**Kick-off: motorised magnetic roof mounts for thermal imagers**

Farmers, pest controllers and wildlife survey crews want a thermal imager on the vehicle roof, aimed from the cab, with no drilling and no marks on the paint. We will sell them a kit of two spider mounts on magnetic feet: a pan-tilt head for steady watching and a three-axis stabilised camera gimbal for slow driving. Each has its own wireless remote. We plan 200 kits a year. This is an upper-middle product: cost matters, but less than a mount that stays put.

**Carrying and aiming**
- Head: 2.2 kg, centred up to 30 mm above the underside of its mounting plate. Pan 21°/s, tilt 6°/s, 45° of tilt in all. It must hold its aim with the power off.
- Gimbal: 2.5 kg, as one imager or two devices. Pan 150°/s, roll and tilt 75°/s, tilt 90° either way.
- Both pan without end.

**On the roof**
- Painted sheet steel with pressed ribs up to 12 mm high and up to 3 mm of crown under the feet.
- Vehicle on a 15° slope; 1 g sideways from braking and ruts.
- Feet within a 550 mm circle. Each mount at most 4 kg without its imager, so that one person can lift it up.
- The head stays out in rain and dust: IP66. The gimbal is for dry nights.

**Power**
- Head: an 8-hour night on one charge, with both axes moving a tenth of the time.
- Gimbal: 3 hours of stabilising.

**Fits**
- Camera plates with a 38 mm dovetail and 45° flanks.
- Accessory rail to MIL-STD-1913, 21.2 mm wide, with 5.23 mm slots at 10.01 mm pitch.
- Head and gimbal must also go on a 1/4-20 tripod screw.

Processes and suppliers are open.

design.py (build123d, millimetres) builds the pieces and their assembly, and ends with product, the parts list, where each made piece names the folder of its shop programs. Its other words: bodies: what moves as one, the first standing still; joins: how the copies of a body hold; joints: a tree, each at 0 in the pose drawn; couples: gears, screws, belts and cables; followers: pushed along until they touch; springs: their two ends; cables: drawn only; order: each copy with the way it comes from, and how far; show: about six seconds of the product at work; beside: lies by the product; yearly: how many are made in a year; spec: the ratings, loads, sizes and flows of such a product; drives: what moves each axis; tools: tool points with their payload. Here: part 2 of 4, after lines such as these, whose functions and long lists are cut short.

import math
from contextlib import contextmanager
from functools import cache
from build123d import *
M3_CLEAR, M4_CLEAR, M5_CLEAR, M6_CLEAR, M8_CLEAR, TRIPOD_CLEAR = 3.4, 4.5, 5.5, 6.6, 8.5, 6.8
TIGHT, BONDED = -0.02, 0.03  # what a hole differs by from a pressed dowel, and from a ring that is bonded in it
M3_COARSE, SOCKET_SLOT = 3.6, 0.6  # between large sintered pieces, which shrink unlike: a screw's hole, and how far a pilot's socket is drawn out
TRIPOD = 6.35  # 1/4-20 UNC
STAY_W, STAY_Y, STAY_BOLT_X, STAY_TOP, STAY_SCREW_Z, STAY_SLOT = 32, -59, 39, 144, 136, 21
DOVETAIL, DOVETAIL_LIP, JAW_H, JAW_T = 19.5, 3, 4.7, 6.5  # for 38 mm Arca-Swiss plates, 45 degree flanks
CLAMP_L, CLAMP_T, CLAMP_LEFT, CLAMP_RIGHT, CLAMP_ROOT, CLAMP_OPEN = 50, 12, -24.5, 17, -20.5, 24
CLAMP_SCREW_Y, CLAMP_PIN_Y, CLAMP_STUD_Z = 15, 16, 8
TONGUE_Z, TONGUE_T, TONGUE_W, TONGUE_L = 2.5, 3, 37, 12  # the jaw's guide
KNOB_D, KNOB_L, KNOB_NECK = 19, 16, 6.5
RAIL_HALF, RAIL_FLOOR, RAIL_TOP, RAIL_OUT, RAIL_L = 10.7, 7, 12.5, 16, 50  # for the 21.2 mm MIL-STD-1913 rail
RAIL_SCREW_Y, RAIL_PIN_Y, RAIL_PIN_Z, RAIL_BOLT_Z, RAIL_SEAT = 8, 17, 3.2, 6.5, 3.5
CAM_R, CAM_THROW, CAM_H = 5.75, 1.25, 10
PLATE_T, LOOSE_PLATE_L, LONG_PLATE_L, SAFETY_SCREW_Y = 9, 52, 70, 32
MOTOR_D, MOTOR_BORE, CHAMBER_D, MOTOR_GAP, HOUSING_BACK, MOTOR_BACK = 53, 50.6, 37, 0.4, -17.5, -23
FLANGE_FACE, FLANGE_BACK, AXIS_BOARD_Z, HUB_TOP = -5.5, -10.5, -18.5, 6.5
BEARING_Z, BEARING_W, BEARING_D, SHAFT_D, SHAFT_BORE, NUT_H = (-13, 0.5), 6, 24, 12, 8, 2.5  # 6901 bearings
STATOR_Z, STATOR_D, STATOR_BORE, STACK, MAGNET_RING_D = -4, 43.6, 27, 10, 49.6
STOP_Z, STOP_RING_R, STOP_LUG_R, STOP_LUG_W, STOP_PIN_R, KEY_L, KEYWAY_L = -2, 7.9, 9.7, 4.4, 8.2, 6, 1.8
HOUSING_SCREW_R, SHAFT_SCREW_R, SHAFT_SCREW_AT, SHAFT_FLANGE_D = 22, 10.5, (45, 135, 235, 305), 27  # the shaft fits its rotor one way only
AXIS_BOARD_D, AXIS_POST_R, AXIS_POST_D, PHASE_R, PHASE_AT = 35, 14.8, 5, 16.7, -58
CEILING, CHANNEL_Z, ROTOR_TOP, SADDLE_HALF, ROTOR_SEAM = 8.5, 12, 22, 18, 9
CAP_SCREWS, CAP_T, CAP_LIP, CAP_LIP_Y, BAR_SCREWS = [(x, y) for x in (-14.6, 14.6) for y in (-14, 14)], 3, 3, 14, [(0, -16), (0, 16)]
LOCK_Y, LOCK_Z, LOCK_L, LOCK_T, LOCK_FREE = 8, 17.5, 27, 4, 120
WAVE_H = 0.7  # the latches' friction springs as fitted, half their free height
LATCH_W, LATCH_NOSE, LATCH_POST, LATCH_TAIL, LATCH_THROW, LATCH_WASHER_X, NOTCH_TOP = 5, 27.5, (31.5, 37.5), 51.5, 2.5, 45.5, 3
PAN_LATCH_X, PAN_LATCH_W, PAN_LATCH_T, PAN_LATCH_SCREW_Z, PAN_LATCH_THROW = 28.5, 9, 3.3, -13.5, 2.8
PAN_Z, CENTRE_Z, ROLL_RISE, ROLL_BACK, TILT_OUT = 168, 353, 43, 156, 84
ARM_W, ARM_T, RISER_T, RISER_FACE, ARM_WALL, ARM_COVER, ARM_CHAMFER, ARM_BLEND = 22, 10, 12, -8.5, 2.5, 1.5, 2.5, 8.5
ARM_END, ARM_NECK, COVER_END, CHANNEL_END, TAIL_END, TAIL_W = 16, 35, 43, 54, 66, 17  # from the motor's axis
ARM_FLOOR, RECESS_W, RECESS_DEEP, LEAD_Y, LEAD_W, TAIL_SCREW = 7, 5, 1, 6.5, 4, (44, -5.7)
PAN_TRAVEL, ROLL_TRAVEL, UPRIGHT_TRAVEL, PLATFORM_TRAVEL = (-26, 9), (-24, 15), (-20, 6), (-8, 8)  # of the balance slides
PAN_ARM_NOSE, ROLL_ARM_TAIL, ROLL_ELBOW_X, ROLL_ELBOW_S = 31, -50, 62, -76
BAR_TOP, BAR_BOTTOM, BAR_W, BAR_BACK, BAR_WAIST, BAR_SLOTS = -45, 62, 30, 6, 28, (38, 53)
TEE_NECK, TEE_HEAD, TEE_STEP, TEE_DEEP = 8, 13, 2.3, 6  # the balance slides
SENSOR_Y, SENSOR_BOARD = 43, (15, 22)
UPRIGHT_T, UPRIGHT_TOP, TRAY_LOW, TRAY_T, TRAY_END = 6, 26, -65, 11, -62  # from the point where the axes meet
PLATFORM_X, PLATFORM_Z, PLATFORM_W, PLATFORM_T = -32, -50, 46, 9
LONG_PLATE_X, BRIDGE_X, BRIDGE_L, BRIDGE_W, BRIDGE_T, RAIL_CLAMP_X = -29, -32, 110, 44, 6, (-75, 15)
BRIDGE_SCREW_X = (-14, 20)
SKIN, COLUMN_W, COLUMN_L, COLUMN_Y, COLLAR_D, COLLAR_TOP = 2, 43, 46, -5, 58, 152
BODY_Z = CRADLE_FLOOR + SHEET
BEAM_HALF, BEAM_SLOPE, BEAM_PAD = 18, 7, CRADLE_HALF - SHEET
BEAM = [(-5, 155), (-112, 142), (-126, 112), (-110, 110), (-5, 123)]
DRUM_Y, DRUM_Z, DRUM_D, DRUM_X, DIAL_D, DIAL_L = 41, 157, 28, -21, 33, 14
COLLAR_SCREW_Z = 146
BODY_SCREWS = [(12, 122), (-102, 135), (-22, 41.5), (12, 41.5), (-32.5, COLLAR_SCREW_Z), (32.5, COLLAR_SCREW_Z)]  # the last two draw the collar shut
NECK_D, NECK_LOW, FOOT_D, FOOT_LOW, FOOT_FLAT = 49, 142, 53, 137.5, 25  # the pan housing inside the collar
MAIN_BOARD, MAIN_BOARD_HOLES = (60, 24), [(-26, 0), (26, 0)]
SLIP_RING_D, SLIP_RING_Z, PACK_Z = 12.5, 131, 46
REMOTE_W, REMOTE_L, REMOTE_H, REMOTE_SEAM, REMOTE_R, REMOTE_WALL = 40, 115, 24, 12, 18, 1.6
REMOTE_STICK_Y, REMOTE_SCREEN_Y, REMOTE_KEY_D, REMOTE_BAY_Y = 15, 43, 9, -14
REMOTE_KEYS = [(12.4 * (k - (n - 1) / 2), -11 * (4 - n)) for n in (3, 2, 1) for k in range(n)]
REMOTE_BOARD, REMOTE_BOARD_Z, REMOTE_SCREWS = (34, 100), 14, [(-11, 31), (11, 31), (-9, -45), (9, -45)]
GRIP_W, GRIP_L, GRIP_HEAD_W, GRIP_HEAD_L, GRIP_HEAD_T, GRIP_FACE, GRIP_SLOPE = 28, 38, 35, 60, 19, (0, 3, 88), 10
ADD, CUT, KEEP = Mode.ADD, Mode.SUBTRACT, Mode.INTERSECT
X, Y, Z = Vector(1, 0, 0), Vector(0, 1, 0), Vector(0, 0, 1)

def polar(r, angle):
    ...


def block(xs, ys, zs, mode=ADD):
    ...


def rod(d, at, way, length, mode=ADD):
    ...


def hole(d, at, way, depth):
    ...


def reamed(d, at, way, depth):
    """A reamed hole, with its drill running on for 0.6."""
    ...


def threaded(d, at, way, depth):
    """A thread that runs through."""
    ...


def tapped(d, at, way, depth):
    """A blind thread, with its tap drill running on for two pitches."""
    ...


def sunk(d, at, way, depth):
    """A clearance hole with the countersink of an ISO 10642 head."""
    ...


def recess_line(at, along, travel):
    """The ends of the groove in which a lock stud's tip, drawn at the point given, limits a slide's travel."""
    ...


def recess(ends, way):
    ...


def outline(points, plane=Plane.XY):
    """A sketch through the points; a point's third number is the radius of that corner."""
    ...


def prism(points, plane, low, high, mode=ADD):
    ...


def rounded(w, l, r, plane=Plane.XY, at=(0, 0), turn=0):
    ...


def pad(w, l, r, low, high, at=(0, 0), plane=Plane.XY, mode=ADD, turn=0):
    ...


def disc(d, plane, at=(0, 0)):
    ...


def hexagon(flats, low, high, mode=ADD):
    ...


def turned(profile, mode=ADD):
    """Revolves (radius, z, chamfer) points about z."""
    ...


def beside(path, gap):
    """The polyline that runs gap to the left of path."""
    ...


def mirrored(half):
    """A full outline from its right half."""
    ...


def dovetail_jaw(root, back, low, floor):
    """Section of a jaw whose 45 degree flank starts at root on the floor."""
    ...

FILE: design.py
@cache
def make_clamp_base():
    with BuildPart() as base:
        block((CLAMP_LEFT, CLAMP_RIGHT), (-CLAMP_L / 2, CLAMP_L / 2), (0, CLAMP_T))
        for front, back in ((-20, 4), (9, CLAMP_L / 2)):
            prism(dovetail_jaw(CLAMP_ROOT, CLAMP_LEFT, 1, CLAMP_T), Plane.XZ, -back, -front)
        block((-6.3, 6.3), (-CLAMP_L, CLAMP_L), (CLAMP_T - 1.2, CLAMP_T), CUT)
        pad(12.6, CLAMP_L, 5, CLAMP_T - 2.5, CLAMP_T, (0, 1 - CLAMP_L / 2), mode=CUT)
        hole(10.4, (0, CLAMP_SCREW_Y, CLAMP_T), -Z, 2.5)
        for side in (1, -1):
            sunk(4, (0, side * CLAMP_SCREW_Y, CLAMP_T - 2.5), -Z, CLAMP_T)
            reamed(3 + TIGHT, (CLAMP_RIGHT, side * CLAMP_PIN_Y, CLAMP_STUD_Z), -X, 11)
            hole(5.5, (CLAMP_RIGHT, side * CLAMP_PIN_Y, CLAMP_STUD_Z), -X, 6)
        tapped(5, (CLAMP_RIGHT, 0, CLAMP_STUD_Z), -X, 10)
        pad(TONGUE_W + TONGUE_T + 0.2, TONGUE_T, TONGUE_T / 2 - 0.01, CLAMP_RIGHT - TONGUE_L - 0.3, CLAMP_RIGHT, (0, TONGUE_Z), Plane.YZ, CUT)  # takes the jaw's tongue
    return base.part


@cache
def make_clamp_jaw():
    with BuildPart() as jaw:
        prism(dovetail_jaw(0, JAW_T, TONGUE_Z - TONGUE_T / 2 + 0.04, CLAMP_T), Plane.XZ, -CLAMP_L / 2, CLAMP_L / 2)
        block((-TONGUE_L, 1), (-TONGUE_W / 2, TONGUE_W / 2), (TONGUE_Z - TONGUE_T / 2 + 0.04, TONGUE_Z + TONGUE_T / 2 - 0.04))  # takes the jaw's moment off pins and stud
        hole(M5_CLEAR, (0, 0, CLAMP_STUD_Z), X, JAW_T)
        for side in (1, -1):
            hole(3.2, (0, side * CLAMP_PIN_Y, CLAMP_STUD_Z), X, JAW_T)
    return jaw.part


KNOB_TOP = KNOB_NECK + KNOB_L
CLAMP_KNOB = [(0, 0), (4.5, 0, 0.3), (4.5, KNOB_NECK), (KNOB_D / 2, KNOB_NECK, 1.8), (KNOB_D / 2, KNOB_TOP, 1.8), (0, KNOB_TOP)]


@cache
def make_clamp_knob():
    with BuildPart() as knob:
        turned(CLAMP_KNOB)
        for k in range(10):
            hole(4.4, (*polar(KNOB_D / 2 + 1.4, 36 * k), 0), Z, KNOB_TOP)
        tapped(5, (0, 0, 0), Z, 18)
    return knob.part


def rail_jaw(side, low):
    lip = RAIL_HALF - 2
    return [(side * x, z) for x, z in ((RAIL_HALF, low), (RAIL_HALF, RAIL_FLOOR + 3), (lip, RAIL_FLOOR + 5), (lip, RAIL_TOP), (RAIL_OUT, RAIL_TOP), (RAIL_OUT, low))]


@cache
def make_rail_clamp():
    with BuildPart() as clamp:
        block((-10, RAIL_OUT), (-RAIL_L / 2, RAIL_L / 2), (0, RAIL_FLOOR))
        prism(rail_jaw(1, 1), Plane.XZ, -RAIL_L / 2, RAIL_L / 2)
        pad(15, RAIL_L - 8, 2.5, RAIL_FLOOR - 1, RAIL_FLOOR, mode=CUT)
        pad(24, 5.2, 2.4, RAIL_BOLT_Z - 2.08, RAIL_FLOOR, (-3.5, 0), mode=CUT)  # its floor keeps the draw bolt from turning
        hole(4.1, (5, 0, RAIL_BOLT_Z), X, RAIL_OUT - 5)
        for side in (1, -1):
            hole(M4_CLEAR, (0, side * RAIL_SCREW_Y, 0), Z, RAIL_FLOOR)
            hole(8, (0, side * RAIL_SCREW_Y, RAIL_SEAT), Z, RAIL_FLOOR)
            reamed(2.5 + TIGHT, (-10, side * RAIL_PIN_Y, RAIL_PIN_Z), X, 11)
            hole(3.8, (-10, side * RAIL_PIN_Y, RAIL_PIN_Z), X, 6)
    return clamp.part


@cache
def make_rail_jaw():
    with BuildPart() as jaw:
        prism(rail_jaw(-1, 0.3), Plane.XZ, -RAIL_L / 2, RAIL_L / 2)
        hole(5.2, (-RAIL_OUT, 0, RAIL_BOLT_Z), X, RAIL_OUT)
        for side in (1, -1):
            hole(2.7, (-RAIL_OUT, side * RAIL_PIN_Y, RAIL_PIN_Z), X, RAIL_OUT)
    return jaw.part


@cache
def make_cam_lever():
    """About its pin; shut, the cam's high point has just passed the jaw."""
    with BuildPart() as lever:
        with BuildSketch():
            with Locations((CAM_THROW, -0.1)):
                Circle(CAM_R)
            add(outline([(-3.6, 2.6), (6, 2.6), (4.8, 13), (4.8, 31, 1), (2, 31, 1), (2, 15, 6)]))
        extrude(amount=CAM_H / 2, both=True)
        block((-8, 8), (-8, 4.6), (-2.1, 2.1), CUT)
        reamed(3 + TIGHT, (0, 0, -CAM_H), Z, 2 * CAM_H)
        for k in range(3):  # finger grooves
            hole(3.4, (0.7, 20 + 3.5 * k, -CAM_H), Z, 2 * CAM_H)
    return lever.part


EYE_R, EYE_T, BOLT_NECK, BOLT_TIP = 3.75, 4, (28, 29.5), 45
DRAW_BOLT = [(0, -EYE_R), (EYE_R, -EYE_R, 2.2), (EYE_R, 1.55), (2.5, 2.8), (2.5, BOLT_NECK[0]), (1.5, BOLT_NECK[0]), (1.5, BOLT_NECK[1]), (2, BOLT_NECK[1]), (2, BOLT_TIP, 0.4), (0, BOLT_TIP)]


@cache
def make_draw_bolt():
    """Its 5 mm shank lies in a 5.23 slot of the rail; the nut on its M4 end sets how hard the cam shuts."""
    with BuildPart() as bolt:
        turned(DRAW_BOLT)
        for side in (1, -1):
            block((-5, 5), (side * EYE_T / 2, side * 5), (-5, BOLT_NECK[0]), CUT)
        hole(3.05, (0, EYE_T / 2, 0), -Y, EYE_T)
    return bolt.part


def dovetail_plate(length):
    """A 38 mm Arca-Swiss plate along y."""
    prism(mirrored([(DOVETAIL - 0.5, 0), (DOVETAIL - 0.5, 0.5), (DOVETAIL - 5, 5), (20, 5), (20, PLATE_T)]), Plane.XZ, -length / 2, length / 2)
    pad(40, length, 2.5, 0, PLATE_T, mode=KEEP)


@cache
def make_adapter_plate():
    with BuildPart() as plate:
        dovetail_plate(LOOSE_PLATE_L)
        for side in (1, -1):
            threaded(4, (-2, side * RAIL_SCREW_Y - 2, 0), Z, PLATE_T)
            tapped(2, (0, side * CLAMP_SCREW_Y, 0), Z, 5.5)  # stop screws, whose heads stand in the clamp's recesses and keep the plate in a slack jaw
        threaded(TRIPOD, (0, -2, 0), Z, PLATE_T)  # 1/4-20
    return plate.part


# ======================================================================== Gimbal motors, all three alike
SEAT_R, STOP_LOW = (BEARING_D + BONDED) / 2, BEARING_Z[0] + BEARING_W
HOUSING_SCREWS = [polar(HOUSING_SCREW_R, 45 + 90 * k) for k in range(4)]
SHAFT_SCREWS = [polar(SHAFT_SCREW_R, angle) for angle in SHAFT_SCREW_AT]
AXIS_BOARD_HOLES, PHASE_HOLE = [polar(AXIS_POST_R, angle) for angle in (45, 225)], polar(PHASE_R, PHASE_AT)
CLOCKING = (0, 180 + ROLL_RISE)  # how a rotor stands in its housing at zero: pan and roll, and tilt
HUB = [(10, STOP_LOW), (SEAT_R, STOP_LOW), (SEAT_R, BEARING_Z[0]), (STATOR_BORE / 2, BEARING_Z[0]), (STATOR_BORE / 2, FLANGE_BACK), (MOTOR_BORE / 2 - 0.025, FLANGE_BACK, 0.5),
       (MOTOR_BORE / 2 - 0.025, FLANGE_FACE, 0.2), (15, FLANGE_FACE), (15, STATOR_Z), (STATOR_BORE / 2 - 0.02, STATOR_Z), (STATOR_BORE / 2 - 0.02, HUB_TOP, 0.3),
       (SEAT_R, HUB_TOP, 0.2), (SEAT_R, BEARING_Z[1]), (10, BEARING_Z[1])]


@cache
def make_motor_hub():
    with BuildPart() as hub:
        turned(HUB)
        for x, y in HOUSING_SCREWS:
            threaded(3, (x, y, FLANGE_BACK), Z, FLANGE_FACE - FLANGE_BACK)
        hole(6, (*PHASE_HOLE, FLANGE_BACK), Z, STATOR_Z - FLANGE_BACK)  # passes the phase leads with their plug
        for x, y in AXIS_BOARD_HOLES:  # posts of the board
            rod(AXIS_POST_D, (x, y, AXIS_BOARD_Z), Z, FLANGE_BACK - AXIS_BOARD_Z)
            tapped(2, (x, y, AXIS_BOARD_Z), Z, 8)
        for angle in CLOCKING:  # one for the stop pin of roll, one for that of tilt
            reamed(3 + TIGHT, (*polar(STATOR_BORE / 2, angle), STOP_Z), (*polar(-1, angle), 0), 3.8)
    return hub.part


STOP_RING_L = BEARING_Z[1] - STOP_LOW - 0.02  # shorter than the hub's shoulders stand apart, so that the nut preloads the bearings


@cache
def make_stop_ring():
    """Keyed to the shaft between the bearings; its lug meets the stop pin before the harness is twisted too far."""
    with BuildPart() as ring:
        with BuildSketch() as section:
            Circle(STOP_RING_R)
            Rectangle(STOP_LUG_R - 0.2, STOP_LUG_W, align=(Align.MAX, Align.CENTER))
            fillet([v for v in section.vertices() if -STOP_RING_R < v.X < 0], 1.1)
            Circle(SHAFT_D / 2 + 0.025, mode=CUT)
            with Locations((-SHAFT_D / 2, 0)):
                SlotCenterToCenter(KEYWAY_L, 2, mode=CUT)
        extrude(amount=STOP_RING_L)
    return ring.part


@cache
def make_parallel_key():
    with BuildPart() as key:
        pad(KEY_L, 2, 0.99, 0, 2)
    return key.part


CHAMBER = [(MOTOR_BORE / 2, -MOTOR_GAP), (MOTOR_BORE / 2, FLANGE_BACK), (CHAMBER_D / 2, FLANGE_BACK)]
PAN_HOUSING = [*CHAMBER, (CHAMBER_D / 2, FOOT_LOW - PAN_Z), (FOOT_D / 2, FOOT_LOW - PAN_Z, 0.5), (FOOT_D / 2, NECK_LOW - PAN_Z), (NECK_D / 2, NECK_LOW - PAN_Z), (NECK_D / 2, COLLAR_TOP - PAN_Z),
               (COLLAR_D / 2, COLLAR_TOP - PAN_Z, 0.3), (COLLAR_D / 2, -7), (31, -6), (31, -3.5), (27.5, -MOTOR_GAP)]
PAN_NOSE = (-5, -0.2)


@cache
def make_pan_housing():
    """The body's collar closes round its neck, between shoulder and foot; the foot's flat keeps it from turning."""
    with BuildPart() as housing:
        turned(PAN_HOUSING)
        block((FOOT_FLAT, FOOT_D), (-FOOT_D, FOOT_D), (FOOT_LOW - PAN_Z, NECK_LOW - PAN_Z), CUT)
        for x, y in HOUSING_SCREWS:
            sunk(3, (x, y, FOOT_LOW - PAN_Z), Z, FLANGE_BACK + PAN_Z - FOOT_LOW)
        block((PAN_LATCH_X, COLLAR_D), (-PAN_LATCH_W / 2 - 0.05, PAN_LATCH_W / 2 + 0.05), (COLLAR_TOP - PAN_Z, 0), CUT)  # seat of the latch
        block((CHAMBER_D / 2, COLLAR_D), (-LATCH_W / 2 - 0.05, LATCH_W / 2 + 0.05), (PAN_NOSE[0] - 0.2, 0), CUT)
        tapped(3, (PAN_LATCH_X, 0, PAN_LATCH_SCREW_Z), -X, 6)
    return housing.part


@cache
def make_pan_latch():
    """Drawn open; pushed up, its nose enters the rotor's notch."""
    face, low = PAN_LATCH_X + PAN_LATCH_T, PAN_LATCH_SCREW_Z - PAN_LATCH_THROW - 4.5
    with BuildPart() as latch:
        pad(PAN_LATCH_W, PAN_NOSE[1] - low, 1, PAN_LATCH_X, face, (0, (low + PAN_NOSE[1]) / 2), Plane.YZ)
        block((MAGNET_RING_D / 2 + 0.3, face), (-LATCH_W / 2, LATCH_W / 2), PAN_NOSE)
        pad(PAN_LATCH_W, 4, 1, face, face + 3.5, (0, PAN_NOSE[1] - 2), Plane.YZ)  # for the thumb
        with BuildSketch(Plane.YZ.offset(face)):
            with Locations((0, PAN_LATCH_SCREW_Z - PAN_LATCH_THROW / 2)):
                SlotCenterToCenter(PAN_LATCH_THROW, 4.1, rotation=90)
        extrude(amount=-PAN_LATCH_T, mode=CUT)
    return latch.part


@cache
def make_shoulder_screw():
    with BuildPart() as screw:
        turned([(0, -5), (1.5, -5, 0.3), (1.5, -1), (1.1, -1), (1.1, 0), (1.99, 0), (1.99, 4), (3.5, 4), (3.5, 7, 0.4), (0, 7)])
        hexagon(2, 5, 7, CUT)
    return screw.part


RISER_BACK = RISER_FACE - RISER_T


@cache
def make_arm_latch():
    """In its motor's coordinates, drawn open; slid toward the motor, its nose enters the rotor's notch. A wave washer under its tail keeps it where it is set."""
    front, rear = LATCH_POST
    with BuildPart() as latch:
        prism([(LATCH_NOSE, 0.6), (front, 0.6, 1.1), (front, MOTOR_BACK - 2.5, 1), (rear, MOTOR_BACK - 2.5, 1), (rear, RISER_BACK, 1.1), (LATCH_TAIL, RISER_BACK), (LATCH_TAIL, RISER_BACK + 2),
               (rear, RISER_BACK + 2, 1.1), (rear, RISER_FACE), (front + 3, NOTCH_TOP - 0.6, 1.5), (LATCH_NOSE, NOTCH_TOP - 0.6)], Plane.XZ, -LATCH_W / 2, LATCH_W / 2)
    return latch.part


FLANGE_SEAT, YOKE_R = CEILING + 1, (MAGNET_RING_D + BONDED) / 2
ROTOR = [(4.5, FLANGE_SEAT), ((SHAFT_FLANGE_D + BONDED) / 2, FLANGE_SEAT), ((SHAFT_FLANGE_D + BONDED) / 2, CEILING), (23, CEILING), (23, 6.5), (YOKE_R, 6.5), (YOKE_R, MOTOR_GAP, 0.2), (MOTOR_D / 2, MOTOR_GAP, 0.2),
         (MOTOR_D / 2, ROTOR_SEAM - 0.5), (MOTOR_D / 2 - 0.25, ROTOR_SEAM - 0.5), (MOTOR_D / 2 - 0.25, ROTOR_SEAM + 0.5), (MOTOR_D / 2, ROTOR_SEAM + 0.5), (MOTOR_D / 2, ROTOR_TOP, 1.2), (4.5, ROTOR_TOP)]


@cache
def make_rotor():
    with BuildPart() as rotor:
        turned(ROTOR)
        block((-ARM_W / 2 - 0.05, ARM_W / 2 + 0.05), (-MOTOR_D, MOTOR_D), (CHANNEL_Z, ROTOR_TOP), CUT)  # the next arm slides here
        for side in (1, -1):
            block((side * SADDLE_HALF, side * MOTOR_D), (-MOTOR_D, MOTOR_D), (CHANNEL_Z, ROTOR_TOP), CUT)
        for angle in CLOCKING:  # notches for the latch
            pad(10, LATCH_W + 0.1, 0.1, 0, NOTCH_TOP, polar(MOTOR_D / 2, -angle), mode=CUT, turn=-angle)
        for x, y in CAP_SCREWS:
            tapped(2.5, (x, y, ROTOR_TOP), -Z, 6)
        for x, y in SHAFT_SCREWS:
            sunk(2.5, (x, y, CHANNEL_Z), -Z, CHANNEL_Z - FLANGE_SEAT)
        for x, y in BAR_SCREWS:
            threaded(3, (x, y, CHANNEL_Z), -Z, CHANNEL_Z - CEILING)
        threaded(4, (-SADDLE_HALF, LOCK_Y, LOCK_Z), X, SADDLE_HALF - ARM_W / 2)
    return rotor.part


NUT_Z, SHAFT_END, SHAFT_RELIEF = BEARING_Z[0] - NUT_H, AXIS_BOARD_Z + 0.5, (BEARING_Z[0] + 0.3, BEARING_Z[0] + 1.6)
KEY_SEAT = Plane((1.2 - SHAFT_D / 2, 0, (STOP_LOW + BEARING_Z[1]) / 2), x_dir=Z, z_dir=-X)
MOTOR_SHAFT = [(SHAFT_BORE / 2, SHAFT_END), (4.98, SHAFT_END, 0.2), (4.98, NUT_Z), (SHAFT_D / 2, NUT_Z, 0.4), (SHAFT_D / 2, SHAFT_RELIEF[0]), (5.4, SHAFT_RELIEF[0]), (5.4, SHAFT_RELIEF[1]), (SHAFT_D / 2, SHAFT_RELIEF[1]),
               (SHAFT_D / 2, HUB_TOP), (7.6, HUB_TOP), (7.6, HUB_TOP + 0.5), (SHAFT_FLANGE_D / 2, HUB_TOP + 0.5), (SHAFT_FLANGE_D / 2, FLANGE_SEAT, 0.4), (SHAFT_BORE / 2, FLANGE_SEAT)]


@cache
def make_motor_shaft():
    with BuildPart() as shaft:  # its bore passes the harness with its plugs; M12 x 0.75 for the nut
        turned(MOTOR_SHAFT)
        pad(KEY_L + 0.1, 2, 0.99, 0, 2, plane=KEY_SEAT, mode=CUT)
        for x, y in SHAFT_SCREWS:
            threaded(2.5, (x, y, FLANGE_SEAT), -Z, FLANGE_SEAT - HUB_TOP - 0.5)
    return shaft.part


@cache
def make_stator():
    with BuildPart() as stator:  # twelve wound teeth
        with BuildSketch():
            Circle(STATOR_D / 2)
            Circle(STATOR_D / 2 - 1.2, mode=CUT)
            with PolarLocations(STATOR_D / 2, 12, 15):
                Rectangle(4, 2, mode=CUT)
            Circle(STATOR_BORE / 2 + 2.2)
            Circle(STATOR_BORE / 2, mode=CUT)
        extrude(amount=STACK)
        with PolarLocations(18, 12):
            with Locations((0, 0, STACK / 2)):
                Box(5.6, 7.2, STACK + 2.4)
    return stator.part


@cache
def make_magnet_ring():
    with BuildPart() as ring:  # steel yoke with fourteen magnets
        with BuildSketch():
            Circle(MAGNET_RING_D / 2)
            Circle(STATOR_D / 2 + 0.3, mode=CUT)
            with PolarLocations(STATOR_D / 2 + 0.3, 14):
                Rectangle(3, 1.6, mode=CUT)
        extrude(amount=STACK + 1)
    return ring.part


@cache
def make_axis_board():
    with BuildPart() as board:  # it hangs with its sockets down
        rod(AXIS_BOARD_D, (0, 0, 0), Z, 1)
        hole(4.6, (*polar(AXIS_BOARD_D / 2, -PHASE_AT), 0), Z, 1)
        hole(SHAFT_BORE + 0.5, (0, 0, 0), Z, 1)
        for x, y in AXIS_BOARD_HOLES:
            hole(2.2, (x, -y, 0), Z, 1)
    return board.part


CAP_ROOF = MOTOR_BACK + 1.6


@cache
def make_motor_cap():
    """Covers the board; its tail covers the latch and the harness on the arm's back."""
    with BuildPart() as cap:
        turned([(0, MOTOR_BACK), (20, MOTOR_BACK), (MOTOR_D / 2, HOUSING_BACK - 0.8), (MOTOR_D / 2, HOUSING_BACK), (0, HOUSING_BACK)])
        pad(TAIL_END, TAIL_W, 3, MOTOR_BACK, RISER_BACK, (TAIL_END / 2, 0))
        extrude(disc(MOTOR_D, Plane.XY.offset(RISER_BACK)) & rounded(TAIL_END, TAIL_W, 3, Plane.XY.offset(RISER_BACK), (TAIL_END / 2, 0)), HOUSING_BACK - RISER_BACK, dir=Z)
        hole(CHAMBER_D, (0, 0, CAP_ROOF), Z, HOUSING_BACK - CAP_ROOF)
        block((0, MOTOR_D), (LEAD_Y - LEAD_W / 2, LEAD_Y + LEAD_W / 2 - 1), (RISER_BACK, HOUSING_BACK), CUT)  # way of the harness
        for x, y in AXIS_BOARD_HOLES:  # posts that press on the board
            rod(6, (x, y, CAP_ROOF), Z, AXIS_BOARD_Z - 1 - CAP_ROOF)
            hole(2.4, (x, y, MOTOR_BACK), Z, 10)
            hole(4.2, (x, y, MOTOR_BACK), Z, 2)
        block((LATCH_POST[0] - LATCH_THROW, LATCH_POST[1]), (-LATCH_W / 2 - 0.2, LATCH_W / 2 + 0.2), (MOTOR_BACK, RISER_BACK), CUT)  # its ends stop the latch
        block((LATCH_POST[1], LATCH_POST[1] + 1.3), (-LATCH_W / 2 - 0.2, LATCH_W / 2 + 0.2), (RISER_BACK - 1.2, RISER_BACK), CUT)
        pad(14, 11, 2, MOTOR_BACK, MOTOR_BACK + 0.4, ((sum(LATCH_POST) - LATCH_THROW) / 2, 0), mode=CUT)
        sunk(2, (*TAIL_SCREW, MOTOR_BACK), Z, RISER_BACK - MOTOR_BACK)
        with BuildSketch(Plane.XY.offset(MOTOR_BACK)):
            Circle(17)
            Circle(10, mode=CUT)
            with PolarLocations(13.5, 6, 15):
                Rectangle(10, 6.4, mode=CUT)
            Circle(7)
            Circle(5.5, mode=CUT)
        extrude(amount=0.6, mode=CUT)
    return cap.part


@cache
def make_slide_cap():
    with BuildPart() as cap:
        pad(2 * SADDLE_HALF, 40, 4, 0, CAP_T)
        prism([(CAP_LIP_Y, CAP_T), (CAP_LIP_Y + CAP_LIP, CAP_T + CAP_LIP), (20, CAP_T + CAP_LIP), (20, CAP_T)], Plane.YZ, -ARM_W / 2, ARM_W / 2)
        for x, y in CAP_SCREWS:
            sunk(2.5, (x, y, CAP_T), -Z, CAP_T)
    return cap.part


@cache
def make_lock_lever():
    with BuildPart() as lever:
        prism([(-5, -5, 4.9), (7, -5, 6), (13, -3, 6), (LOCK_L, -3, 3.4), (LOCK_L, 4, 3.4), (-5, 5, 4.9)], Plane.XY, 0, LOCK_T)
        chamfer(lever.edges().group_by(Axis.Z)[-1], 0.8)
        threaded(4, (0, 0, 0), Z, LOCK_T)
    return lever.part


@cache
def make_slip_ring_body():
    with BuildPart() as body:
        turned([(0, 0), (SLIP_RING_D / 2, 0, 0.5), (SLIP_RING_D / 2, 15, 0.5), (2.78, 15), (2.78, 5), (0, 5)])
    return body.part


# ======================================================================== Gimbal arms
def on_roll_axis(along, up):
    """y and z of a point given along the roll axis and square to it, from where the axes meet."""
    return tuple(a + b for a, b in zip(polar(along, ROLL_RISE), polar(up, ROLL_RISE + 90)))


RISER_MID, BAR_MID = RISER_FACE - RISER_T / 2, CHANNEL_Z + ARM_T / 2
PAN_BAR_Z = PAN_Z + BAR_MID - CENTRE_Z
PAN_RISER = RISER_MID - ROLL_BACK
PAN_ELBOW = (PAN_BAR_Z - on_roll_axis(PAN_RISER, 0)[1]) / math.cos(math.radians(ROLL_RISE))
# Mid lines, from the free end to the motor. Each arm lies in its own x and y, with its cover toward -z.
PAN_ARM_LINE = [(-y, z) for y, z in ((PAN_ARM_NOSE, PAN_BAR_Z), on_roll_axis(PAN_RISER, PAN_ELBOW), on_roll_axis(PAN_RISER, -ARM_END))]
ROLL_ARM_LINE = [(ROLL_ARM_TAIL, BAR_MID - ROLL_BACK), (ROLL_ELBOW_X - 3, BAR_MID - ROLL_BACK), (TILT_OUT - RISER_MID, ROLL_ELBOW_S), (TILT_OUT - RISER_MID, -ARM_END)]
ARM_LOW, ARM_NOSE, ARM_TICK_L = ARM_COVER - ARM_W / 2, 9, 8


def arm_ticks(line):
    """Where the cutter stands for each tick of the scales on the bar's two faces, and the way out from there."""
    return [(x, line[0][1] + side * (ARM_T / 2 + 0.7), side) for side, first in ((1, 22), (-1, 34)) for x in range(first, 52, 4)]


def arm_outline(line, inset=0, start=0, end=0, corner=0):
    """The arm's sides: 10 thick where it slides, 12 beyond."""
    ways = [(Vector(b) - Vector(a)).normalized() for a, b in zip(line, line[1:])]
    ends = [Vector(line[0]) + ways[0] * start, *map(Vector, line[1:-1]), Vector(line[-1]) - ways[-1] * end]
    sides = []
    for side in (1, -1):
        lefts = [Z.cross(way) * side * (((RISER_T if k else ARM_T - 0.05) / 2) - inset) for k, way in enumerate(ways)]
        points = [(*tuple(ends[0] + lefts[0])[:2], corner or 3.5)]
        for k in range(1, len(ways)):
            slide = (lefts[k] - lefts[k - 1]).cross(ways[k]).Z / ways[k - 1].cross(ways[k]).Z
            points.append((*tuple(ends[k] + lefts[k - 1] + ways[k - 1] * slide)[:2], ARM_BLEND if side > 0 else 7))
        sides += [*points, (*tuple(ends[-1] + lefts[-1])[:2], *[corner][:bool(corner)])][::side]
    return sides


def arm_side(line):
    """The plane of an arm's mid line in the coordinates of the motor that it carries: there x runs back along the arm, and y across it."""
    back = (Vector(line[-2]) - Vector(line[-1])).normalized()
    motor = Plane(Vector(line[-1]) - back.cross(Z) * RISER_MID - back * ARM_END, x_dir=back, z_dir=back.cross(Z))
    return Plane(motor.location.inverse())


def cover_screws(line):
    return [(line[0][0] + 5, line[0][1]), tuple(arm_side(line).to_local_coords(Vector(CHANNEL_END - 4.5, 0, RISER_MID)))[:2]]


ROLL_END_STOP = Plane(arm_side(ROLL_ARM_LINE).location * Plane((ROLL_ARM_TAIL + 5.5, ROLL_ARM_LINE[0][1] + 0.025 - ARM_T / 2, 0), z_dir=-Y).location)


def arm_recess(line, travel):
    return [arm_side(line).from_local_coords(end) for end in recess_line((-LOCK_Y, line[0][1] + LOCK_Z - BAR_MID, ARM_W / 2), X, travel)]


@cache
def housing_plan():
    """The motor's housing, blended into the arm's neck."""
    with BuildSketch() as plan:
        Circle(MOTOR_D / 2)
        Rectangle(ARM_NECK, ARM_W, align=(Align.MIN, Align.CENTER))
        fillet([v for v in plan.vertices() if v.X < ARM_NECK - 1 and abs(v.Y) > 1], ARM_BLEND)
        Rectangle(2 * ARM_NECK - 7, MOTOR_D + 1, mode=KEEP)
    return plan.sketch


def arm(line, travel):
    """A channel that carries the harness, in one piece with the housing of the next motor."""
    side, half, bar = arm_side(line), ARM_W / 2, line[0][1]
    with BuildPart() as part:
        prism(arm_outline(line), side, ARM_LOW, half)
        chamfer(part.edges().group_by(Axis.Y)[-1], ARM_CHAMFER)
        block((ARM_END, ARM_NECK), (-half, half), (RISER_BACK, RISER_FACE))
        block((ARM_END, COVER_END - 0.1), (-half, 0), (RISER_BACK, RISER_FACE))
        for z in (RISER_BACK - 0.3, RISER_FACE + 0.3):  # the chamfers run out
            add(Solid.make_cone(0, ARM_CHAMFER + 0.3, ARM_CHAMFER + 0.3, Plane((ARM_NECK, half - ARM_CHAMFER - 0.3, z), z_dir=Y)), mode=CUT)
        hole(MOTOR_D + 0.4, (0, 0, RISER_BACK), Z, HOUSING_BACK - RISER_BACK)  # takes the cap
        extrude(Pos(0, 0, HOUSING_BACK) * housing_plan(), RISER_FACE - HOUSING_BACK, dir=Z)
        rod(MOTOR_D, (0, 0, RISER_FACE), Z, -MOTOR_GAP - RISER_FACE)
        turned([(0, -MOTOR_GAP), *CHAMBER, (CHAMBER_D / 2, RISER_BACK), (0, RISER_BACK)], CUT)
        for x, y in HOUSING_SCREWS:
            sunk(3, (x, y, HOUSING_BACK), Z, FLANGE_BACK - HOUSING_BACK)
        for end, deep in ((41, RISER_T), (CHANNEL_END + 2, 2.2)):  # the latch slides here
            pad(end - 26.7, LATCH_W + 0.05, 2, RISER_BACK, RISER_BACK + deep, ((end + 26.7) / 2, 0), mode=CUT)
        rod(7.3, (LATCH_WASHER_X, 0, RISER_BACK), Z, 2 + WAVE_H, CUT)
        tapped(2, (*TAIL_SCREW, RISER_BACK), Z, 4.5)
        pad(TAIL_END - 12, LEAD_W, LEAD_W / 2 - 0.01, RISER_BACK, RISER_MID, (TAIL_END / 2 + 4, LEAD_Y), mode=CUT)  # the harness is laid into this groove
        pad(TAIL_END - 2 - CHANNEL_END, 11, 2, RISER_BACK, RISER_MID, ((TAIL_END - 2 + CHANNEL_END) / 2, LEAD_Y + LEAD_W / 2 - 5.5), mode=CUT)  # and its plugs pass here
        prism(arm_outline(line, ARM_WALL, ARM_NOSE, CHANNEL_END - ARM_END, 2.3), side, ARM_LOW, half - ARM_FLOOR, CUT)
        start, end = -travel[1] - SHAFT_BORE / 2, SHAFT_BORE / 2 - travel[0]  # lets the harness in from the rotor
        prism([(start, bar - ARM_T), (end, bar - ARM_T), (end, bar), (start, bar)], side, ARM_LOW, half - ARM_FLOOR, CUT)
        recess(arm_recess(line, travel), -Y)
        for x, y in cover_screws(line):
            tapped(2, side.from_local_coords((x, y, ARM_LOW)), Y, 5)
        for x, y, _ in arm_ticks(line):  # balance scale
            rod(2, side.from_local_coords((x, y, half)), -Y, ARM_TICK_L, CUT)
    return part.part


def arm_cover(line):
    with BuildPart() as cover:
        prism(arm_outline(line, end=COVER_END - ARM_END), Plane.XY, 0, ARM_COVER)
        for x, y in cover_screws(line):
            sunk(2, (x, y, 0), Z, ARM_COVER)
    return cover.part


@cache
def make_pan_arm():
    return arm(PAN_ARM_LINE, PAN_TRAVEL)


@cache
def make_roll_arm():
    with BuildPart() as part:
        add(arm(ROLL_ARM_LINE, ROLL_TRAVEL))
        tapped(2, ROLL_END_STOP.origin, -ROLL_END_STOP.z_dir, 5.8)
    return part.part


@cache
def make_pan_arm_cover():
    return arm_cover(PAN_ARM_LINE)


@cache
def make_roll_arm_cover():
    return arm_cover(ROLL_ARM_LINE)

def tee(play, face, way):
    """Section of a balance slide that reaches from face along way; play is what the tongue lacks."""
    step, deep = face + way * (TEE_STEP + play), face + way * (TEE_DEEP - play)
    return mirrored([(TEE_NECK / 2 - play, face), (TEE_NECK / 2 - play, step), (TEE_HEAD / 2 - play, step), (TEE_HEAD / 2 - play, deep)])


TEE_PLAY, TEE_END = 0.05, BAR_TOP + 8.5


@cache
def make_tilt_slide():
    """In the tilt rotor's coordinates."""
    with BuildPart() as bar:
        pad(BAR_W, BAR_BOTTOM - BAR_TOP, 8, BAR_BACK, ROTOR_TOP, (0, (BAR_TOP + BAR_BOTTOM) / 2))
        chamfer(bar.edges().filter_by(Plane.XY), 1.5)
        block((-BAR_W, BAR_W), (-BAR_WAIST, BAR_WAIST), (BAR_BACK, CHANNEL_Z), CUT)  # lies in the rotor's saddle
        for side in (1, -1):
            pad(ARM_W, 2 * BAR_WAIST, 3.2, BAR_BACK, ROTOR_TOP, (side * ARM_W, 0), mode=CUT)
        prism(tee(0, ROTOR_TOP, -1), Plane.XZ, -BAR_BOTTOM, -TEE_END, CUT)
        hole(TEE_NECK, (0, TEE_END, ROTOR_TOP), -Z, TEE_DEEP)
        hole(TEE_HEAD, (0, TEE_END, ROTOR_TOP - TEE_STEP), -Z, TEE_DEEP - TEE_STEP)
        for x, y in BAR_SCREWS:
            hole(6.8, (x, y, ROTOR_TOP - TEE_DEEP), -Z, 0.3)
            sunk(3, (x, y, ROTOR_TOP - TEE_DEEP - 0.3), -Z, 4)
        hole(M4_CLEAR, (-ARM_W / 2, LOCK_Y, LOCK_Z), X, ARM_W)
        pad(SENSOR_BOARD[0] + 2, SENSOR_BOARD[1] + 2, 2.5, BAR_BACK, CHANNEL_Z + 1.8, (0, SENSOR_Y), mode=CUT)  # room of the attitude sensor
        pad(SENSOR_BOARD[0] + 5, SENSOR_BOARD[1] + 15, 3, BAR_BACK, BAR_BACK + 1, (0, SENSOR_Y - 5), mode=CUT)
        pad(12, 12, 3, CHANNEL_Z, CHANNEL_Z + 2.5, (2, 0), mode=CUT)  # way of its lead
        for y in BAR_SLOTS:
            pad(10, 4, 1.99, -BAR_W / 2, 2 - BAR_W / 2, (y, BAR_BACK + 4.5), Plane.YZ, CUT)
        pad(3.5, SENSOR_Y, 1.7, BAR_BACK, CHANNEL_Z + 1.8, (6.25, SENSOR_Y / 2 - 3), mode=CUT)
    return bar.part


@cache
def make_sensor_cover():
    with BuildPart() as cover:
        pad(SENSOR_BOARD[0] + 4.6, SENSOR_BOARD[1] + 4.6, 3, 0, 1)
    return cover.part


UPRIGHT_BACK = TILT_OUT - ROTOR_TOP
UPRIGHT_FACE, TRAY_TOP = UPRIGHT_BACK - UPRIGHT_T, TRAY_LOW + TRAY_T
TICKS, TICK_W, TICK_SAW = [(y, 12 - 5 * k) for k in range(11) for y in ((-6, 6), (6, -6))[k % 2]], 0.8, 32
TICK_X = UPRIGHT_FACE + 0.3 - TICK_SAW / 2
TRAY_LOCK_Y, TRAY_LOCK_Z, TONGUE_SIDE = 4, PLATFORM_Z - 4.2, TEE_PLAY - TEE_HEAD / 2
UPRIGHT_RECESS = recess_line((TILT_OUT - LOCK_Z, TONGUE_SIDE, -LOCK_Y), Z, UPRIGHT_TRAVEL)
PLATFORM_RECESS = recess_line((TONGUE_SIDE, TRAY_LOCK_Y, TRAY_LOCK_Z - PLATFORM_Z), Y, PLATFORM_TRAVEL)


@cache
def make_tilt_arm():
    with BuildPart() as part:
        prism([(TRAY_END, TRAY_LOW, 4), (UPRIGHT_BACK, TRAY_LOW), (UPRIGHT_BACK, UPRIGHT_TOP), (UPRIGHT_FACE, UPRIGHT_TOP), (UPRIGHT_FACE, TRAY_TOP, 13),
               (20, TRAY_TOP, 10), (8, PLATFORM_Z, 10), (TRAY_END, PLATFORM_Z)], Plane.XZ, -ARM_W / 2, ARM_W / 2)
        prism([(x, y) for y, x in tee(TEE_PLAY, UPRIGHT_BACK, 1)], Plane.XY, TRAY_LOW, UPRIGHT_TOP)
        prism([(x + PLATFORM_X, z) for x, z in tee(0, PLATFORM_Z, -1)], Plane.XZ, -ARM_W, ARM_W, CUT)
        threaded(4, (TRAY_END, TRAY_LOCK_Y, TRAY_LOCK_Z), X, PLATFORM_X - TEE_HEAD / 2 - TRAY_END + 2)
        recess(UPRIGHT_RECESS, Y)
        for y, z in TICKS:  # balance scale
            hole(TICK_SAW, (TICK_X, y, z), Z, TICK_W)
    return part.part


PLATFORM_STUD_Z, PLATFORM_PIN_X, PLATFORM_OPEN, JAW_HEEL, TRIM_Y, TRIM_Z = 5.3, 7.5, 3.5, -5.5, 26, -5.5
SPRING_SEAT = RAIL_HALF - 4 - DOVETAIL


@cache
def make_platform():
    half = PLATFORM_W / 2
    with BuildPart() as platform:
        block((-half, half), (0.6 - DOVETAIL, DOVETAIL), (0, PLATFORM_T))
        prism(dovetail_jaw(DOVETAIL, DOVETAIL + JAW_T, 0, PLATFORM_T), Plane.YZ, -half, half)
        prism(tee(TEE_PLAY, 0, -1), Plane.XZ, -DOVETAIL, DOVETAIL - 0.6)
        block((-half, 8 - half), (TRIM_Y - 5, TRIM_Y + 5), (TRIM_Z - 5, 4))
        prism([(-half, TRIM_Y - 5), (14 - half, TRIM_Y - 5), (14 - half, TRIM_Y), (8 - half, TRIM_Y, 3.2), (8 - half, TRIM_Y + 5), (-half, TRIM_Y + 5)], Plane.XY, 0, 4)
        recess(PLATFORM_RECESS, X)
        threaded(4, (-half, TRIM_Y, TRIM_Z), X, 8)  # takes an accessory under the small thumb screw
        tapped(5, (0, 0.6 - DOVETAIL, PLATFORM_STUD_Z), Y, 10)
        for side in (1, -1):
            pad(11, 19, 3, 2.5, PLATFORM_T, (side * 13, 3.5), mode=CUT)
            reamed(2.5 + TIGHT, (side * PLATFORM_PIN_X, 0.6 - DOVETAIL, PLATFORM_STUD_Z), Y, 10.5)  # the jaw's pins and springs
            hole(3.8, (side * PLATFORM_PIN_X, 0.6 - DOVETAIL, PLATFORM_STUD_Z), Y, SPRING_SEAT + DOVETAIL - 0.6)
    return platform.part


@cache
def make_platform_jaw():
    with BuildPart() as jaw:
        prism(dovetail_jaw(-DOVETAIL, -DOVETAIL - JAW_T, JAW_HEEL, PLATFORM_T), Plane.YZ, -11, 11)
        block((-6, 6), (-DOVETAIL, 0.6 - DOVETAIL), (JAW_HEEL, JAW_HEEL + 1.5))  # its heel bears low on the platform's tongue, so that two thirds of the screw's force reach the plate
        hole(M5_CLEAR, (0, -DOVETAIL, PLATFORM_STUD_Z), -Y, JAW_T)
        for side in (1, -1):
            hole(2.8, (side * PLATFORM_PIN_X, -DOVETAIL, PLATFORM_STUD_Z), -Y, JAW_T)
    return jaw.part


PLATFORM_KNOB = [(2.5, 0), (5, 0, 0.3), (5, 3), (KNOB_D / 2, 3, 0.8), (KNOB_D / 2, 19, 1.2), (5.5, 19, 0.8), (5.5, 11), (2.5, 11)]
TRIM_KNOB = [(0, -7.5), (2, -7.5, 0.4), (2, -1.5), (1.5, -1.5), (1.5, 0), (5.5, 0, 0.3), (5.5, 15, 0.8), (0, 15)]


@cache
def make_platform_knob():
    with BuildPart() as knob:
        turned(PLATFORM_KNOB)
    return knob.part


@cache
def make_trim_knob():
    with BuildPart() as knob:
        turned(TRIM_KNOB)
    return knob.part


@cache
def make_long_plate():
    with BuildPart() as plate:
        dovetail_plate(LONG_PLATE_L)
        for x in BRIDGE_SCREW_X:
            threaded(4, (0, LONG_PLATE_X - BRIDGE_X - x, 0), Z, PLATE_T)
        for side in (1, -1):  # safety screws, whose heads keep it from sliding out of a slack jaw
            threaded(2.5, (0, side * SAFETY_SCREW_Y, 0), Z, PLATE_T)
    return plate.part


@cache
def make_bridge():
    with BuildPart() as bridge:
        pad(BRIDGE_L, BRIDGE_W, 2, 0, BRIDGE_T)
        for x in RAIL_CLAMP_X:
            for side in (1, -1):
                threaded(4, (x - BRIDGE_X, side * RAIL_SCREW_Y, 0), Z, BRIDGE_T)
        for x in BRIDGE_SCREW_X:
            sunk(4, (x, 0, BRIDGE_T), -Z, BRIDGE_T)
        for x, y in ((3, 12), (3, -12)):
            threaded(TRIPOD, (x, y, 0), Z, BRIDGE_T)  # 1/4-20 for accessories
    return bridge.part


# ======================================================================== Gimbal body
BEAM_END = Plane((0, *((a + b) / 2 for a, b in zip(*BEAM[1:3]))), x_dir=X, z_dir=(0, BEAM[2][1] - BEAM[1][1], BEAM[1][0] - BEAM[2][0]))
MAIN_BOARD_AT = Plane((7, -66, 131.5), x_dir=(0, *polar(-1, BEAM_SLOPE)), z_dir=-X)
BEAM_TOP = Plane((0, *BEAM[0]), x_dir=X, z_dir=(0, BEAM[1][1] - BEAM[0][1], BEAM[0][0] - BEAM[1][0]))
POWER_KEY, CHARGE_PORT, BEAM_SEAMS = (-104, 121), (-72, 127), (-44, -93)


def body_form(inset):
    """The column, the collar under the pan motor, the rear beam and the dial's drum, inset from the skin."""
    column = lambda z: rounded(COLUMN_W - 2 * inset, COLUMN_L - 2 * inset, 10 - inset, Plane.XY.offset(z), (0, COLUMN_Y))
    collar = lambda z: rounded(COLLAR_D - 2 * inset, COLLAR_D - 2 * inset, COLLAR_D / 2 - inset - 0.1, Plane.XY.offset(z))
    with BuildPart() as form:
        loft([column(BODY_Z + inset), column(124), collar(138), collar(COLLAR_TOP - 4.5 * inset)], ruled=True)
        with BuildPart() as beam:
            prism(beside([BEAM[-1], *BEAM, BEAM[0]], inset)[1:-1], Plane.YZ, inset - BEAM_HALF, BEAM_HALF - inset)
            chamfer([e for e in beam.edges() if e.length > 90], 4.5 - 0.6 * inset)
        with BuildPart() as drum:
            rod(DRUM_D - 2 * inset, (DRUM_X + inset, DRUM_Y, DRUM_Z), X, -2 * (DRUM_X + inset))
            fillet(drum.edges().filter_by(GeomType.CIRCLE), 2.5 - inset)
            prism([(15, 124 + 1.5 * inset), (DRUM_Y + 5, DRUM_Z - 12 + inset), (DRUM_Y, DRUM_Z), (15, DRUM_Z)], Plane.YZ, inset - 15, 15 - inset)
        rod(COLLAR_D + 0.6 + 2 * inset, (0, 0, COLLAR_TOP - inset), Z, 30, CUT)
        rod(2 * 31.4 + 2 * inset, (0, 0, PAN_Z - 8 - inset), Z, 30, CUT)
    return form.part


@cache
def body_shell():
    with BuildPart() as shell:
        add(body_form(0))
        pad(40, 13, 3, -BEAM_PAD, 1 - BEAM_HALF, (STAY_Y, STAY_SCREW_Z - 1), Plane.YZ, turn=BEAM_SLOPE)  # the rail that the stay bears on
        pad(22, 3, 1.4, -BEAM_HALF - 1.2, 1 - BEAM_HALF, (-86, 124), Plane.YZ, turn=BEAM_SLOPE)
        rod(13, (-COLLAR_D / 2 - 0.6, -2, 145), X, 3)  # round boss on the collar, and the rib under it
        prism([(-27.2, -4, 0.8), (-25, -16, 0.8), (-20, -16), (-20, -4)], Plane.XY, 131, 133.4)
        add(body_form(SKIN), mode=CUT)
        pad(9, 28, 2, -COLUMN_W / 2, 0.5 - COLUMN_W / 2, (COLUMN_Y, 98), Plane.YZ, CUT)
        for y in BEAM_SEAMS:
            pad(2 * BEAM_HALF, 0.6, 0.1, -0.4, 0.1, (0, y), BEAM_TOP, CUT)
        pad(11, 18, 1.5, -0.4, 0.1, (0, sum(BEAM_SEAMS) / 2 - 3), BEAM_TOP, CUT)
        rod(COLLAR_D - 0.5, (0, 0, NECK_LOW + 0.1), Z, COLLAR_TOP - NECK_LOW - 0.1)
        with BuildPart(mode=Mode.PRIVATE) as ribs:
            for y, z in BODY_SCREWS:
                rod(8, (-30, y, z), X, 60)
            block((-30, 30), (-9, 9), (SLIP_RING_Z - 1.5, FOOT_LOW - 0.5))
            block((FOOT_FLAT + 0.05, 30), (-8, 8), (FOOT_LOW - 1, NECK_LOW + 1))
            block((-9, 9), (COLUMN_Y - 9, COLUMN_Y + 9), (BODY_Z, PACK_Z))
            for z in (PACK_Z + 12, PACK_Z + 54):  # hold the pack
                block((-30, 30), (-30, 20), (z, z + 2))
            block((-30, 30), (1, 7), (PACK_Z + 70, PACK_Z + 72.2))
            rod(11, (-14, STAY_Y, STAY_SCREW_Z), -X, 5)
            for x, y in MAIN_BOARD_HOLES:
                rod(5.5, MAIN_BOARD_AT.from_local_coords((x, y, 0)), X, 12)
            pad(27, 28, 3, -8, 0, plane=BEAM_END)
        add(ribs.part & body_form(SKIN / 2))
        pad(39, 39.2, 9.5, PACK_Z, PACK_Z + 70.2, (0, COLUMN_Y), mode=CUT)
        hole(NECK_D - 0.06, (0, 0, NECK_LOW), Z, COLLAR_TOP - NECK_LOW + 1)  # the two halves clamp the pan housing's neck and the slip ring
        hole(SLIP_RING_D - 0.06, (0, 0, SLIP_RING_Z), Z, 10)
        block((-0.2, 0.2), (-37, 37), (SLIP_RING_Z - 1.5, COLLAR_TOP), CUT)  # they don't meet here, so that the screws squeeze
        block((PAN_LATCH_X - 0.3, COLLAR_D), (-PAN_LATCH_W, PAN_LATCH_W), (NECK_LOW + 3, COLLAR_TOP), CUT)  # the pan latch passes here
        hole(5, (0, 0, SLIP_RING_Z - 2), Z, 3)
        hole(TRIPOD_CLEAR, (0, COLUMN_Y, BODY_Z), Z, PACK_Z - 1.3 - BODY_Z)
        block((-5.65, 5.65), (COLUMN_Y - 5.65, COLUMN_Y + 5.65), (BODY_Z + 3, BODY_Z + 8.7), CUT)  # holds the 1/4-20 nut
        pad(23, 24, 2.5, -6, 1, plane=BEAM_END, mode=CUT)  # socket for a wired grip or another accessory
        pad(10.1, 7.1, 0.5, -9, -6, (0, -5), BEAM_END, CUT)
        pad(9, 3, 1.2, -6, -3.5, (0, 4), BEAM_END)  # the grip hooks behind this
        hole(6, (-BEAM_PAD, STAY_Y, STAY_SCREW_Z), X, 9)
    return shell.part


@cache
def make_left_body_shell():
    with BuildPart() as shell:
        add(body_shell())
        split(bisect_by=Plane.YZ, keep=Keep.BOTTOM)
        for y, z in BODY_SCREWS:
            rod(5, (-1, y, z), X, 2.5)  # pilot
            hole(2.3, (1.5, y, z), -X, 12)
        hole(7.2, (DRUM_X, DRUM_Y, DRUM_Z), X, SKIN + 0.5)
        hole(7.1, (-BEAM_HALF - 2, *POWER_KEY), X, SKIN + 3)
    return shell.part


@cache
def make_right_body_shell():
    with BuildPart() as shell:
        add(body_shell())
        split(bisect_by=Plane.YZ, keep=Keep.TOP)
        with BuildSketch(Plane.YZ):  # the pilots' sockets point at the collar's middle, and keep its halves in line
            for y, z in BODY_SCREWS:
                with Locations((y, z)):
                    SlotCenterToCenter(SOCKET_SLOT, 5.4, rotation=math.degrees(math.atan2(z - COLLAR_SCREW_Z, y)))
        extrude(amount=1.8, mode=CUT)
        for y, z in BODY_SCREWS:
            hole(M3_COARSE, (0, y, z), X, 5)
            hole(6.2, (4.5, y, z), X, 30)
        for x, y in MAIN_BOARD_HOLES:
            hole(1.7, MAIN_BOARD_AT.from_local_coords((x, y, 0)), X, 7)
        pad(12.1, 6.1, 2.5, BEAM_HALF - SKIN - 1, BEAM_HALF + 2, CHARGE_PORT, Plane.YZ, CUT)  # USB-C socket
    return shell.part


DIAL = [(3, 3.5), (8, 3.5), (8, 0, 0.3), (DIAL_D / 2, 0, 0.8), (DIAL_D / 2, DIAL_L, 1), (8, DIAL_L), (8, DIAL_L - 0.8), (0, DIAL_L - 0.8), (0, 11), (3, 11)]


@cache
def make_dial():
    with BuildPart() as dial:
        turned(DIAL)
        for k in range(6):
            pad(3.2, 7, 1.55, DIAL_L - 0.8, DIAL_L, polar(12.3, 60 * k), mode=CUT, turn=60 * k)
        threaded(3, (DIAL_D / 2, 0, 7.5), -X, DIAL_D / 2)
    return dial.part


@cache
def make_encoder_body():
    with BuildPart() as body:
        block((-6, 6), (-6, 6), (-6, 0))
        rod(7, (0, 0, 0), Z, 5)
        hole(4.05, (0, 0, -3), Z, 9)
    return body.part


@cache
def make_encoder_shaft():
    with BuildPart() as shaft:
        turned([(0, -2.9), (2, -2.9), (2, 5.2), (2.98, 5.2), (2.98, 13, 0.3), (0, 13)])
        block((1.5, 4), (-3, 3), (6.5, 13), CUT)
    return shaft.part


@cache
def make_power_key():
    with BuildPart() as key:
        turned([(0, -9), (3.5, -9), (3.5, 0), (4.5, 0), (4.5, 1.2, 0.3), (3, 1.2), (3, 4.5, 0.6), (0, 4.5)])
    return key.part


@cache
def make_grip_contacts():
    with BuildPart() as contacts:
        pad(10, 7, 0.5, -3, 0.2)
        with GridLocations(2.8, 2.8, 3, 2):
            Cylinder(0.8, 2.4)
    return contacts.part


@cache
def make_battery_pack():
    with BuildPart() as pack:  # four 18650 cells in a sleeve
        pad(38.8, 38.8, 9.5, 0, 70)
    return pack.part


@cache
def make_square_nut():
    with BuildPart() as nut:
        block((-5.55, 5.55), (-5.55, 5.55), (0, 5.5))
        hole(TRIPOD, (0, 0, 0), Z, 5.5)
    return nut.part


# ======================================================================== Remotes
def remote_form(inset):
    with BuildPart() as form:
        pad(REMOTE_W - 2 * inset, REMOTE_L - 2 * inset, REMOTE_R - inset, inset, REMOTE_H - inset)
        fillet(form.edges().filter_by(Plane.XY), 2.6 - inset)
    return form.part


DOOR_W, DOOR_L, DOOR_SCREWS = 27, 54, [(0, REMOTE_BAY_Y + side * 31.5) for side in (1, -1)]


@cache
def make_remote_top():
    with BuildPart() as top:
        add(remote_form(0) - remote_form(REMOTE_WALL))
        split(bisect_by=Plane.XY.offset(REMOTE_SEAM), keep=Keep.TOP)
        for grow, mode in ((REMOTE_WALL, ADD), (0, CUT)):  # the stick's well
            loft([disc(d + 2 * grow, Plane.XY.offset(z), (0, REMOTE_STICK_Y)) for d, z in ((18, REMOTE_H - 3.8), (26, REMOTE_H))], mode=mode)
        for x, y in REMOTE_KEYS:
            hole(REMOTE_KEY_D + 0.6, (x, y, REMOTE_H), -Z, REMOTE_WALL)
        with BuildSketch(Plane.XY.offset(REMOTE_H)):  # the keys' field
            add(outline([REMOTE_KEYS[k] for k in (0, 5, 2)]))
            offset(amount=REMOTE_KEY_D / 2 + 1.2)
        extrude(amount=-0.3, mode=CUT)
        pad(26.2, 14.2, 2.1, REMOTE_H - 0.8, REMOTE_H, (0, REMOTE_SCREEN_Y), mode=CUT)
        pad(23.4, 11.4, 1, REMOTE_H - 2, REMOTE_H, (0, REMOTE_SCREEN_Y), mode=CUT)
        for x, y in REMOTE_SCREWS:
            rod(5, (x, y, REMOTE_BOARD_Z + 1.2), Z, REMOTE_H - REMOTE_BOARD_Z - 2)
            hole(1.7, (x, y, REMOTE_BOARD_Z + 1.2), Z, 7)
    return top.part


@cache
def make_remote_bottom():
    with BuildPart() as bottom:
        add(remote_form(0) - remote_form(REMOTE_WALL))
        split(bisect_by=Plane.XY.offset(REMOTE_SEAM), keep=Keep.BOTTOM)
        for inset, low, high, mode in ((1, REMOTE_SEAM - 2, REMOTE_SEAM, ADD), (REMOTE_WALL + 0.2, REMOTE_SEAM, REMOTE_SEAM + 1.5, ADD), (REMOTE_WALL + 1.2, REMOTE_SEAM - 2, REMOTE_SEAM + 1.5, CUT)):
            pad(REMOTE_W - 2 * inset, REMOTE_L - 2 * inset, REMOTE_R - inset, low, high, mode=mode)  # lip
        for x, y in REMOTE_SCREWS:
            rod(7, (x, y, 1), Z, REMOTE_BOARD_Z - 3)
            rod(5, (x, y, 1), Z, REMOTE_BOARD_Z - 1)
            hole(2.5, (x, y, 0), Z, REMOTE_BOARD_Z)
            hole(4.7, (x, y, 0), Z, REMOTE_BOARD_Z - 3.5)
        pad(DOOR_W + 0.4, DOOR_L + 0.4, 2, 0, REMOTE_WALL, (0, REMOTE_BAY_Y), mode=CUT)
        for x, y in DOOR_SCREWS:
            rod(8.6, (x, y, 0), Z, 9)
            block((-3.7, 3.7), (y - math.copysign(5, y), y), (0, 3.4), CUT)
            hole(7.4, (x, y, 0), Z, 3.4)
            hole(1.7, (x, y, 0), Z, 9)
    return bottom.part


@cache
def make_cell_door():
    with BuildPart() as door:
        pad(DOOR_W, DOOR_L, 2, 0, 1.3, (0, REMOTE_BAY_Y))
        for x, y in DOOR_SCREWS:
            block((-3.5, 3.5), (y - math.copysign(4.7, y), y), (0, 3.4))
            rod(7, (x, y, 0), Z, 3.4)
            hole(2.5, (x, y, 0), Z, 3.4)
            hole(4.6, (x, y, 0), Z, 2.1)
    return door.part


@cache
def make_cell_holder():
    with BuildPart() as holder:
        block((-12.3, 12.3), (-25, 25), (-12, 0))
        block((-11.2, 11.2), (-22.15, 22.15), (-12, -1.5), CUT)
        block((-0.45, 0.45), (-23, 23), (-8, -1))
    return holder.part


@cache
def make_key(d, high):
    with BuildPart() as key:
        block((-3, 3), (-3, 3), (0, 3))
        turned([(0, 3), (1.7, 3), (1.7, high - 4), (d / 2, high - 4), (d / 2, high, 0.7), (0, high)])
    return key.part


@cache
def make_joystick(high):
    with BuildPart() as stick:
        block((-8, 8), (-8, 8), (0, 4.5))
        turned([(0, 4.5), (8, 4.5), (7.4, 6.8), (5.2, 8.6), (2.5, 9.2), (2.5, high - 3.5), (high * 0.39, high - 3, 0.5), (high * 0.39, high, 1), (high * 0.27, high), (0, high - 0.8)])
    return stick.part


@cache
def make_screen(w, l):
    with BuildPart() as screen:
        pad(w, l, 2, 0, 0.8)
        pad(w - 3, l - 3, 1, -1.8, 0)
    return screen.part


GRIP_TOP = Plane(GRIP_FACE, x_dir=X, z_dir=(0, *polar(1, 90 + GRIP_SLOPE)))
# Sections of the handle: height, width, depth, where its middle lies, corner radius
GRIP_ROWS = [(0, GRIP_W - 5, GRIP_L - 7, 0, 9), (4, GRIP_W - 1, GRIP_L - 2, 0, 10.5), (14, GRIP_W, GRIP_L + 2, 1.5, 11), (24, GRIP_W, GRIP_L - 1, 0, 11), (55, GRIP_W, GRIP_L - 1, 0, 11), (76, GRIP_W + 2, GRIP_L + 4, 1, 11)]


def grip_form(inset):
    with BuildPart() as form:
        loft([rounded(w - 2 * inset, l - 2 * inset, r - inset, Plane.XY.offset(z + inset * (1 if z < 5 else 0.5)), (0, y)) for z, w, l, y, r in GRIP_ROWS], ruled=True)
        loft([rounded(GRIP_HEAD_W - 2 * inset - less, GRIP_HEAD_L - 2 * inset - 2 * less, 9 - inset, GRIP_TOP.offset(z))
              for z, less in ((inset - GRIP_HEAD_T, 7), (7 - GRIP_HEAD_T, 0), (-SKIN + inset, 0))], ruled=True)
    return form.part
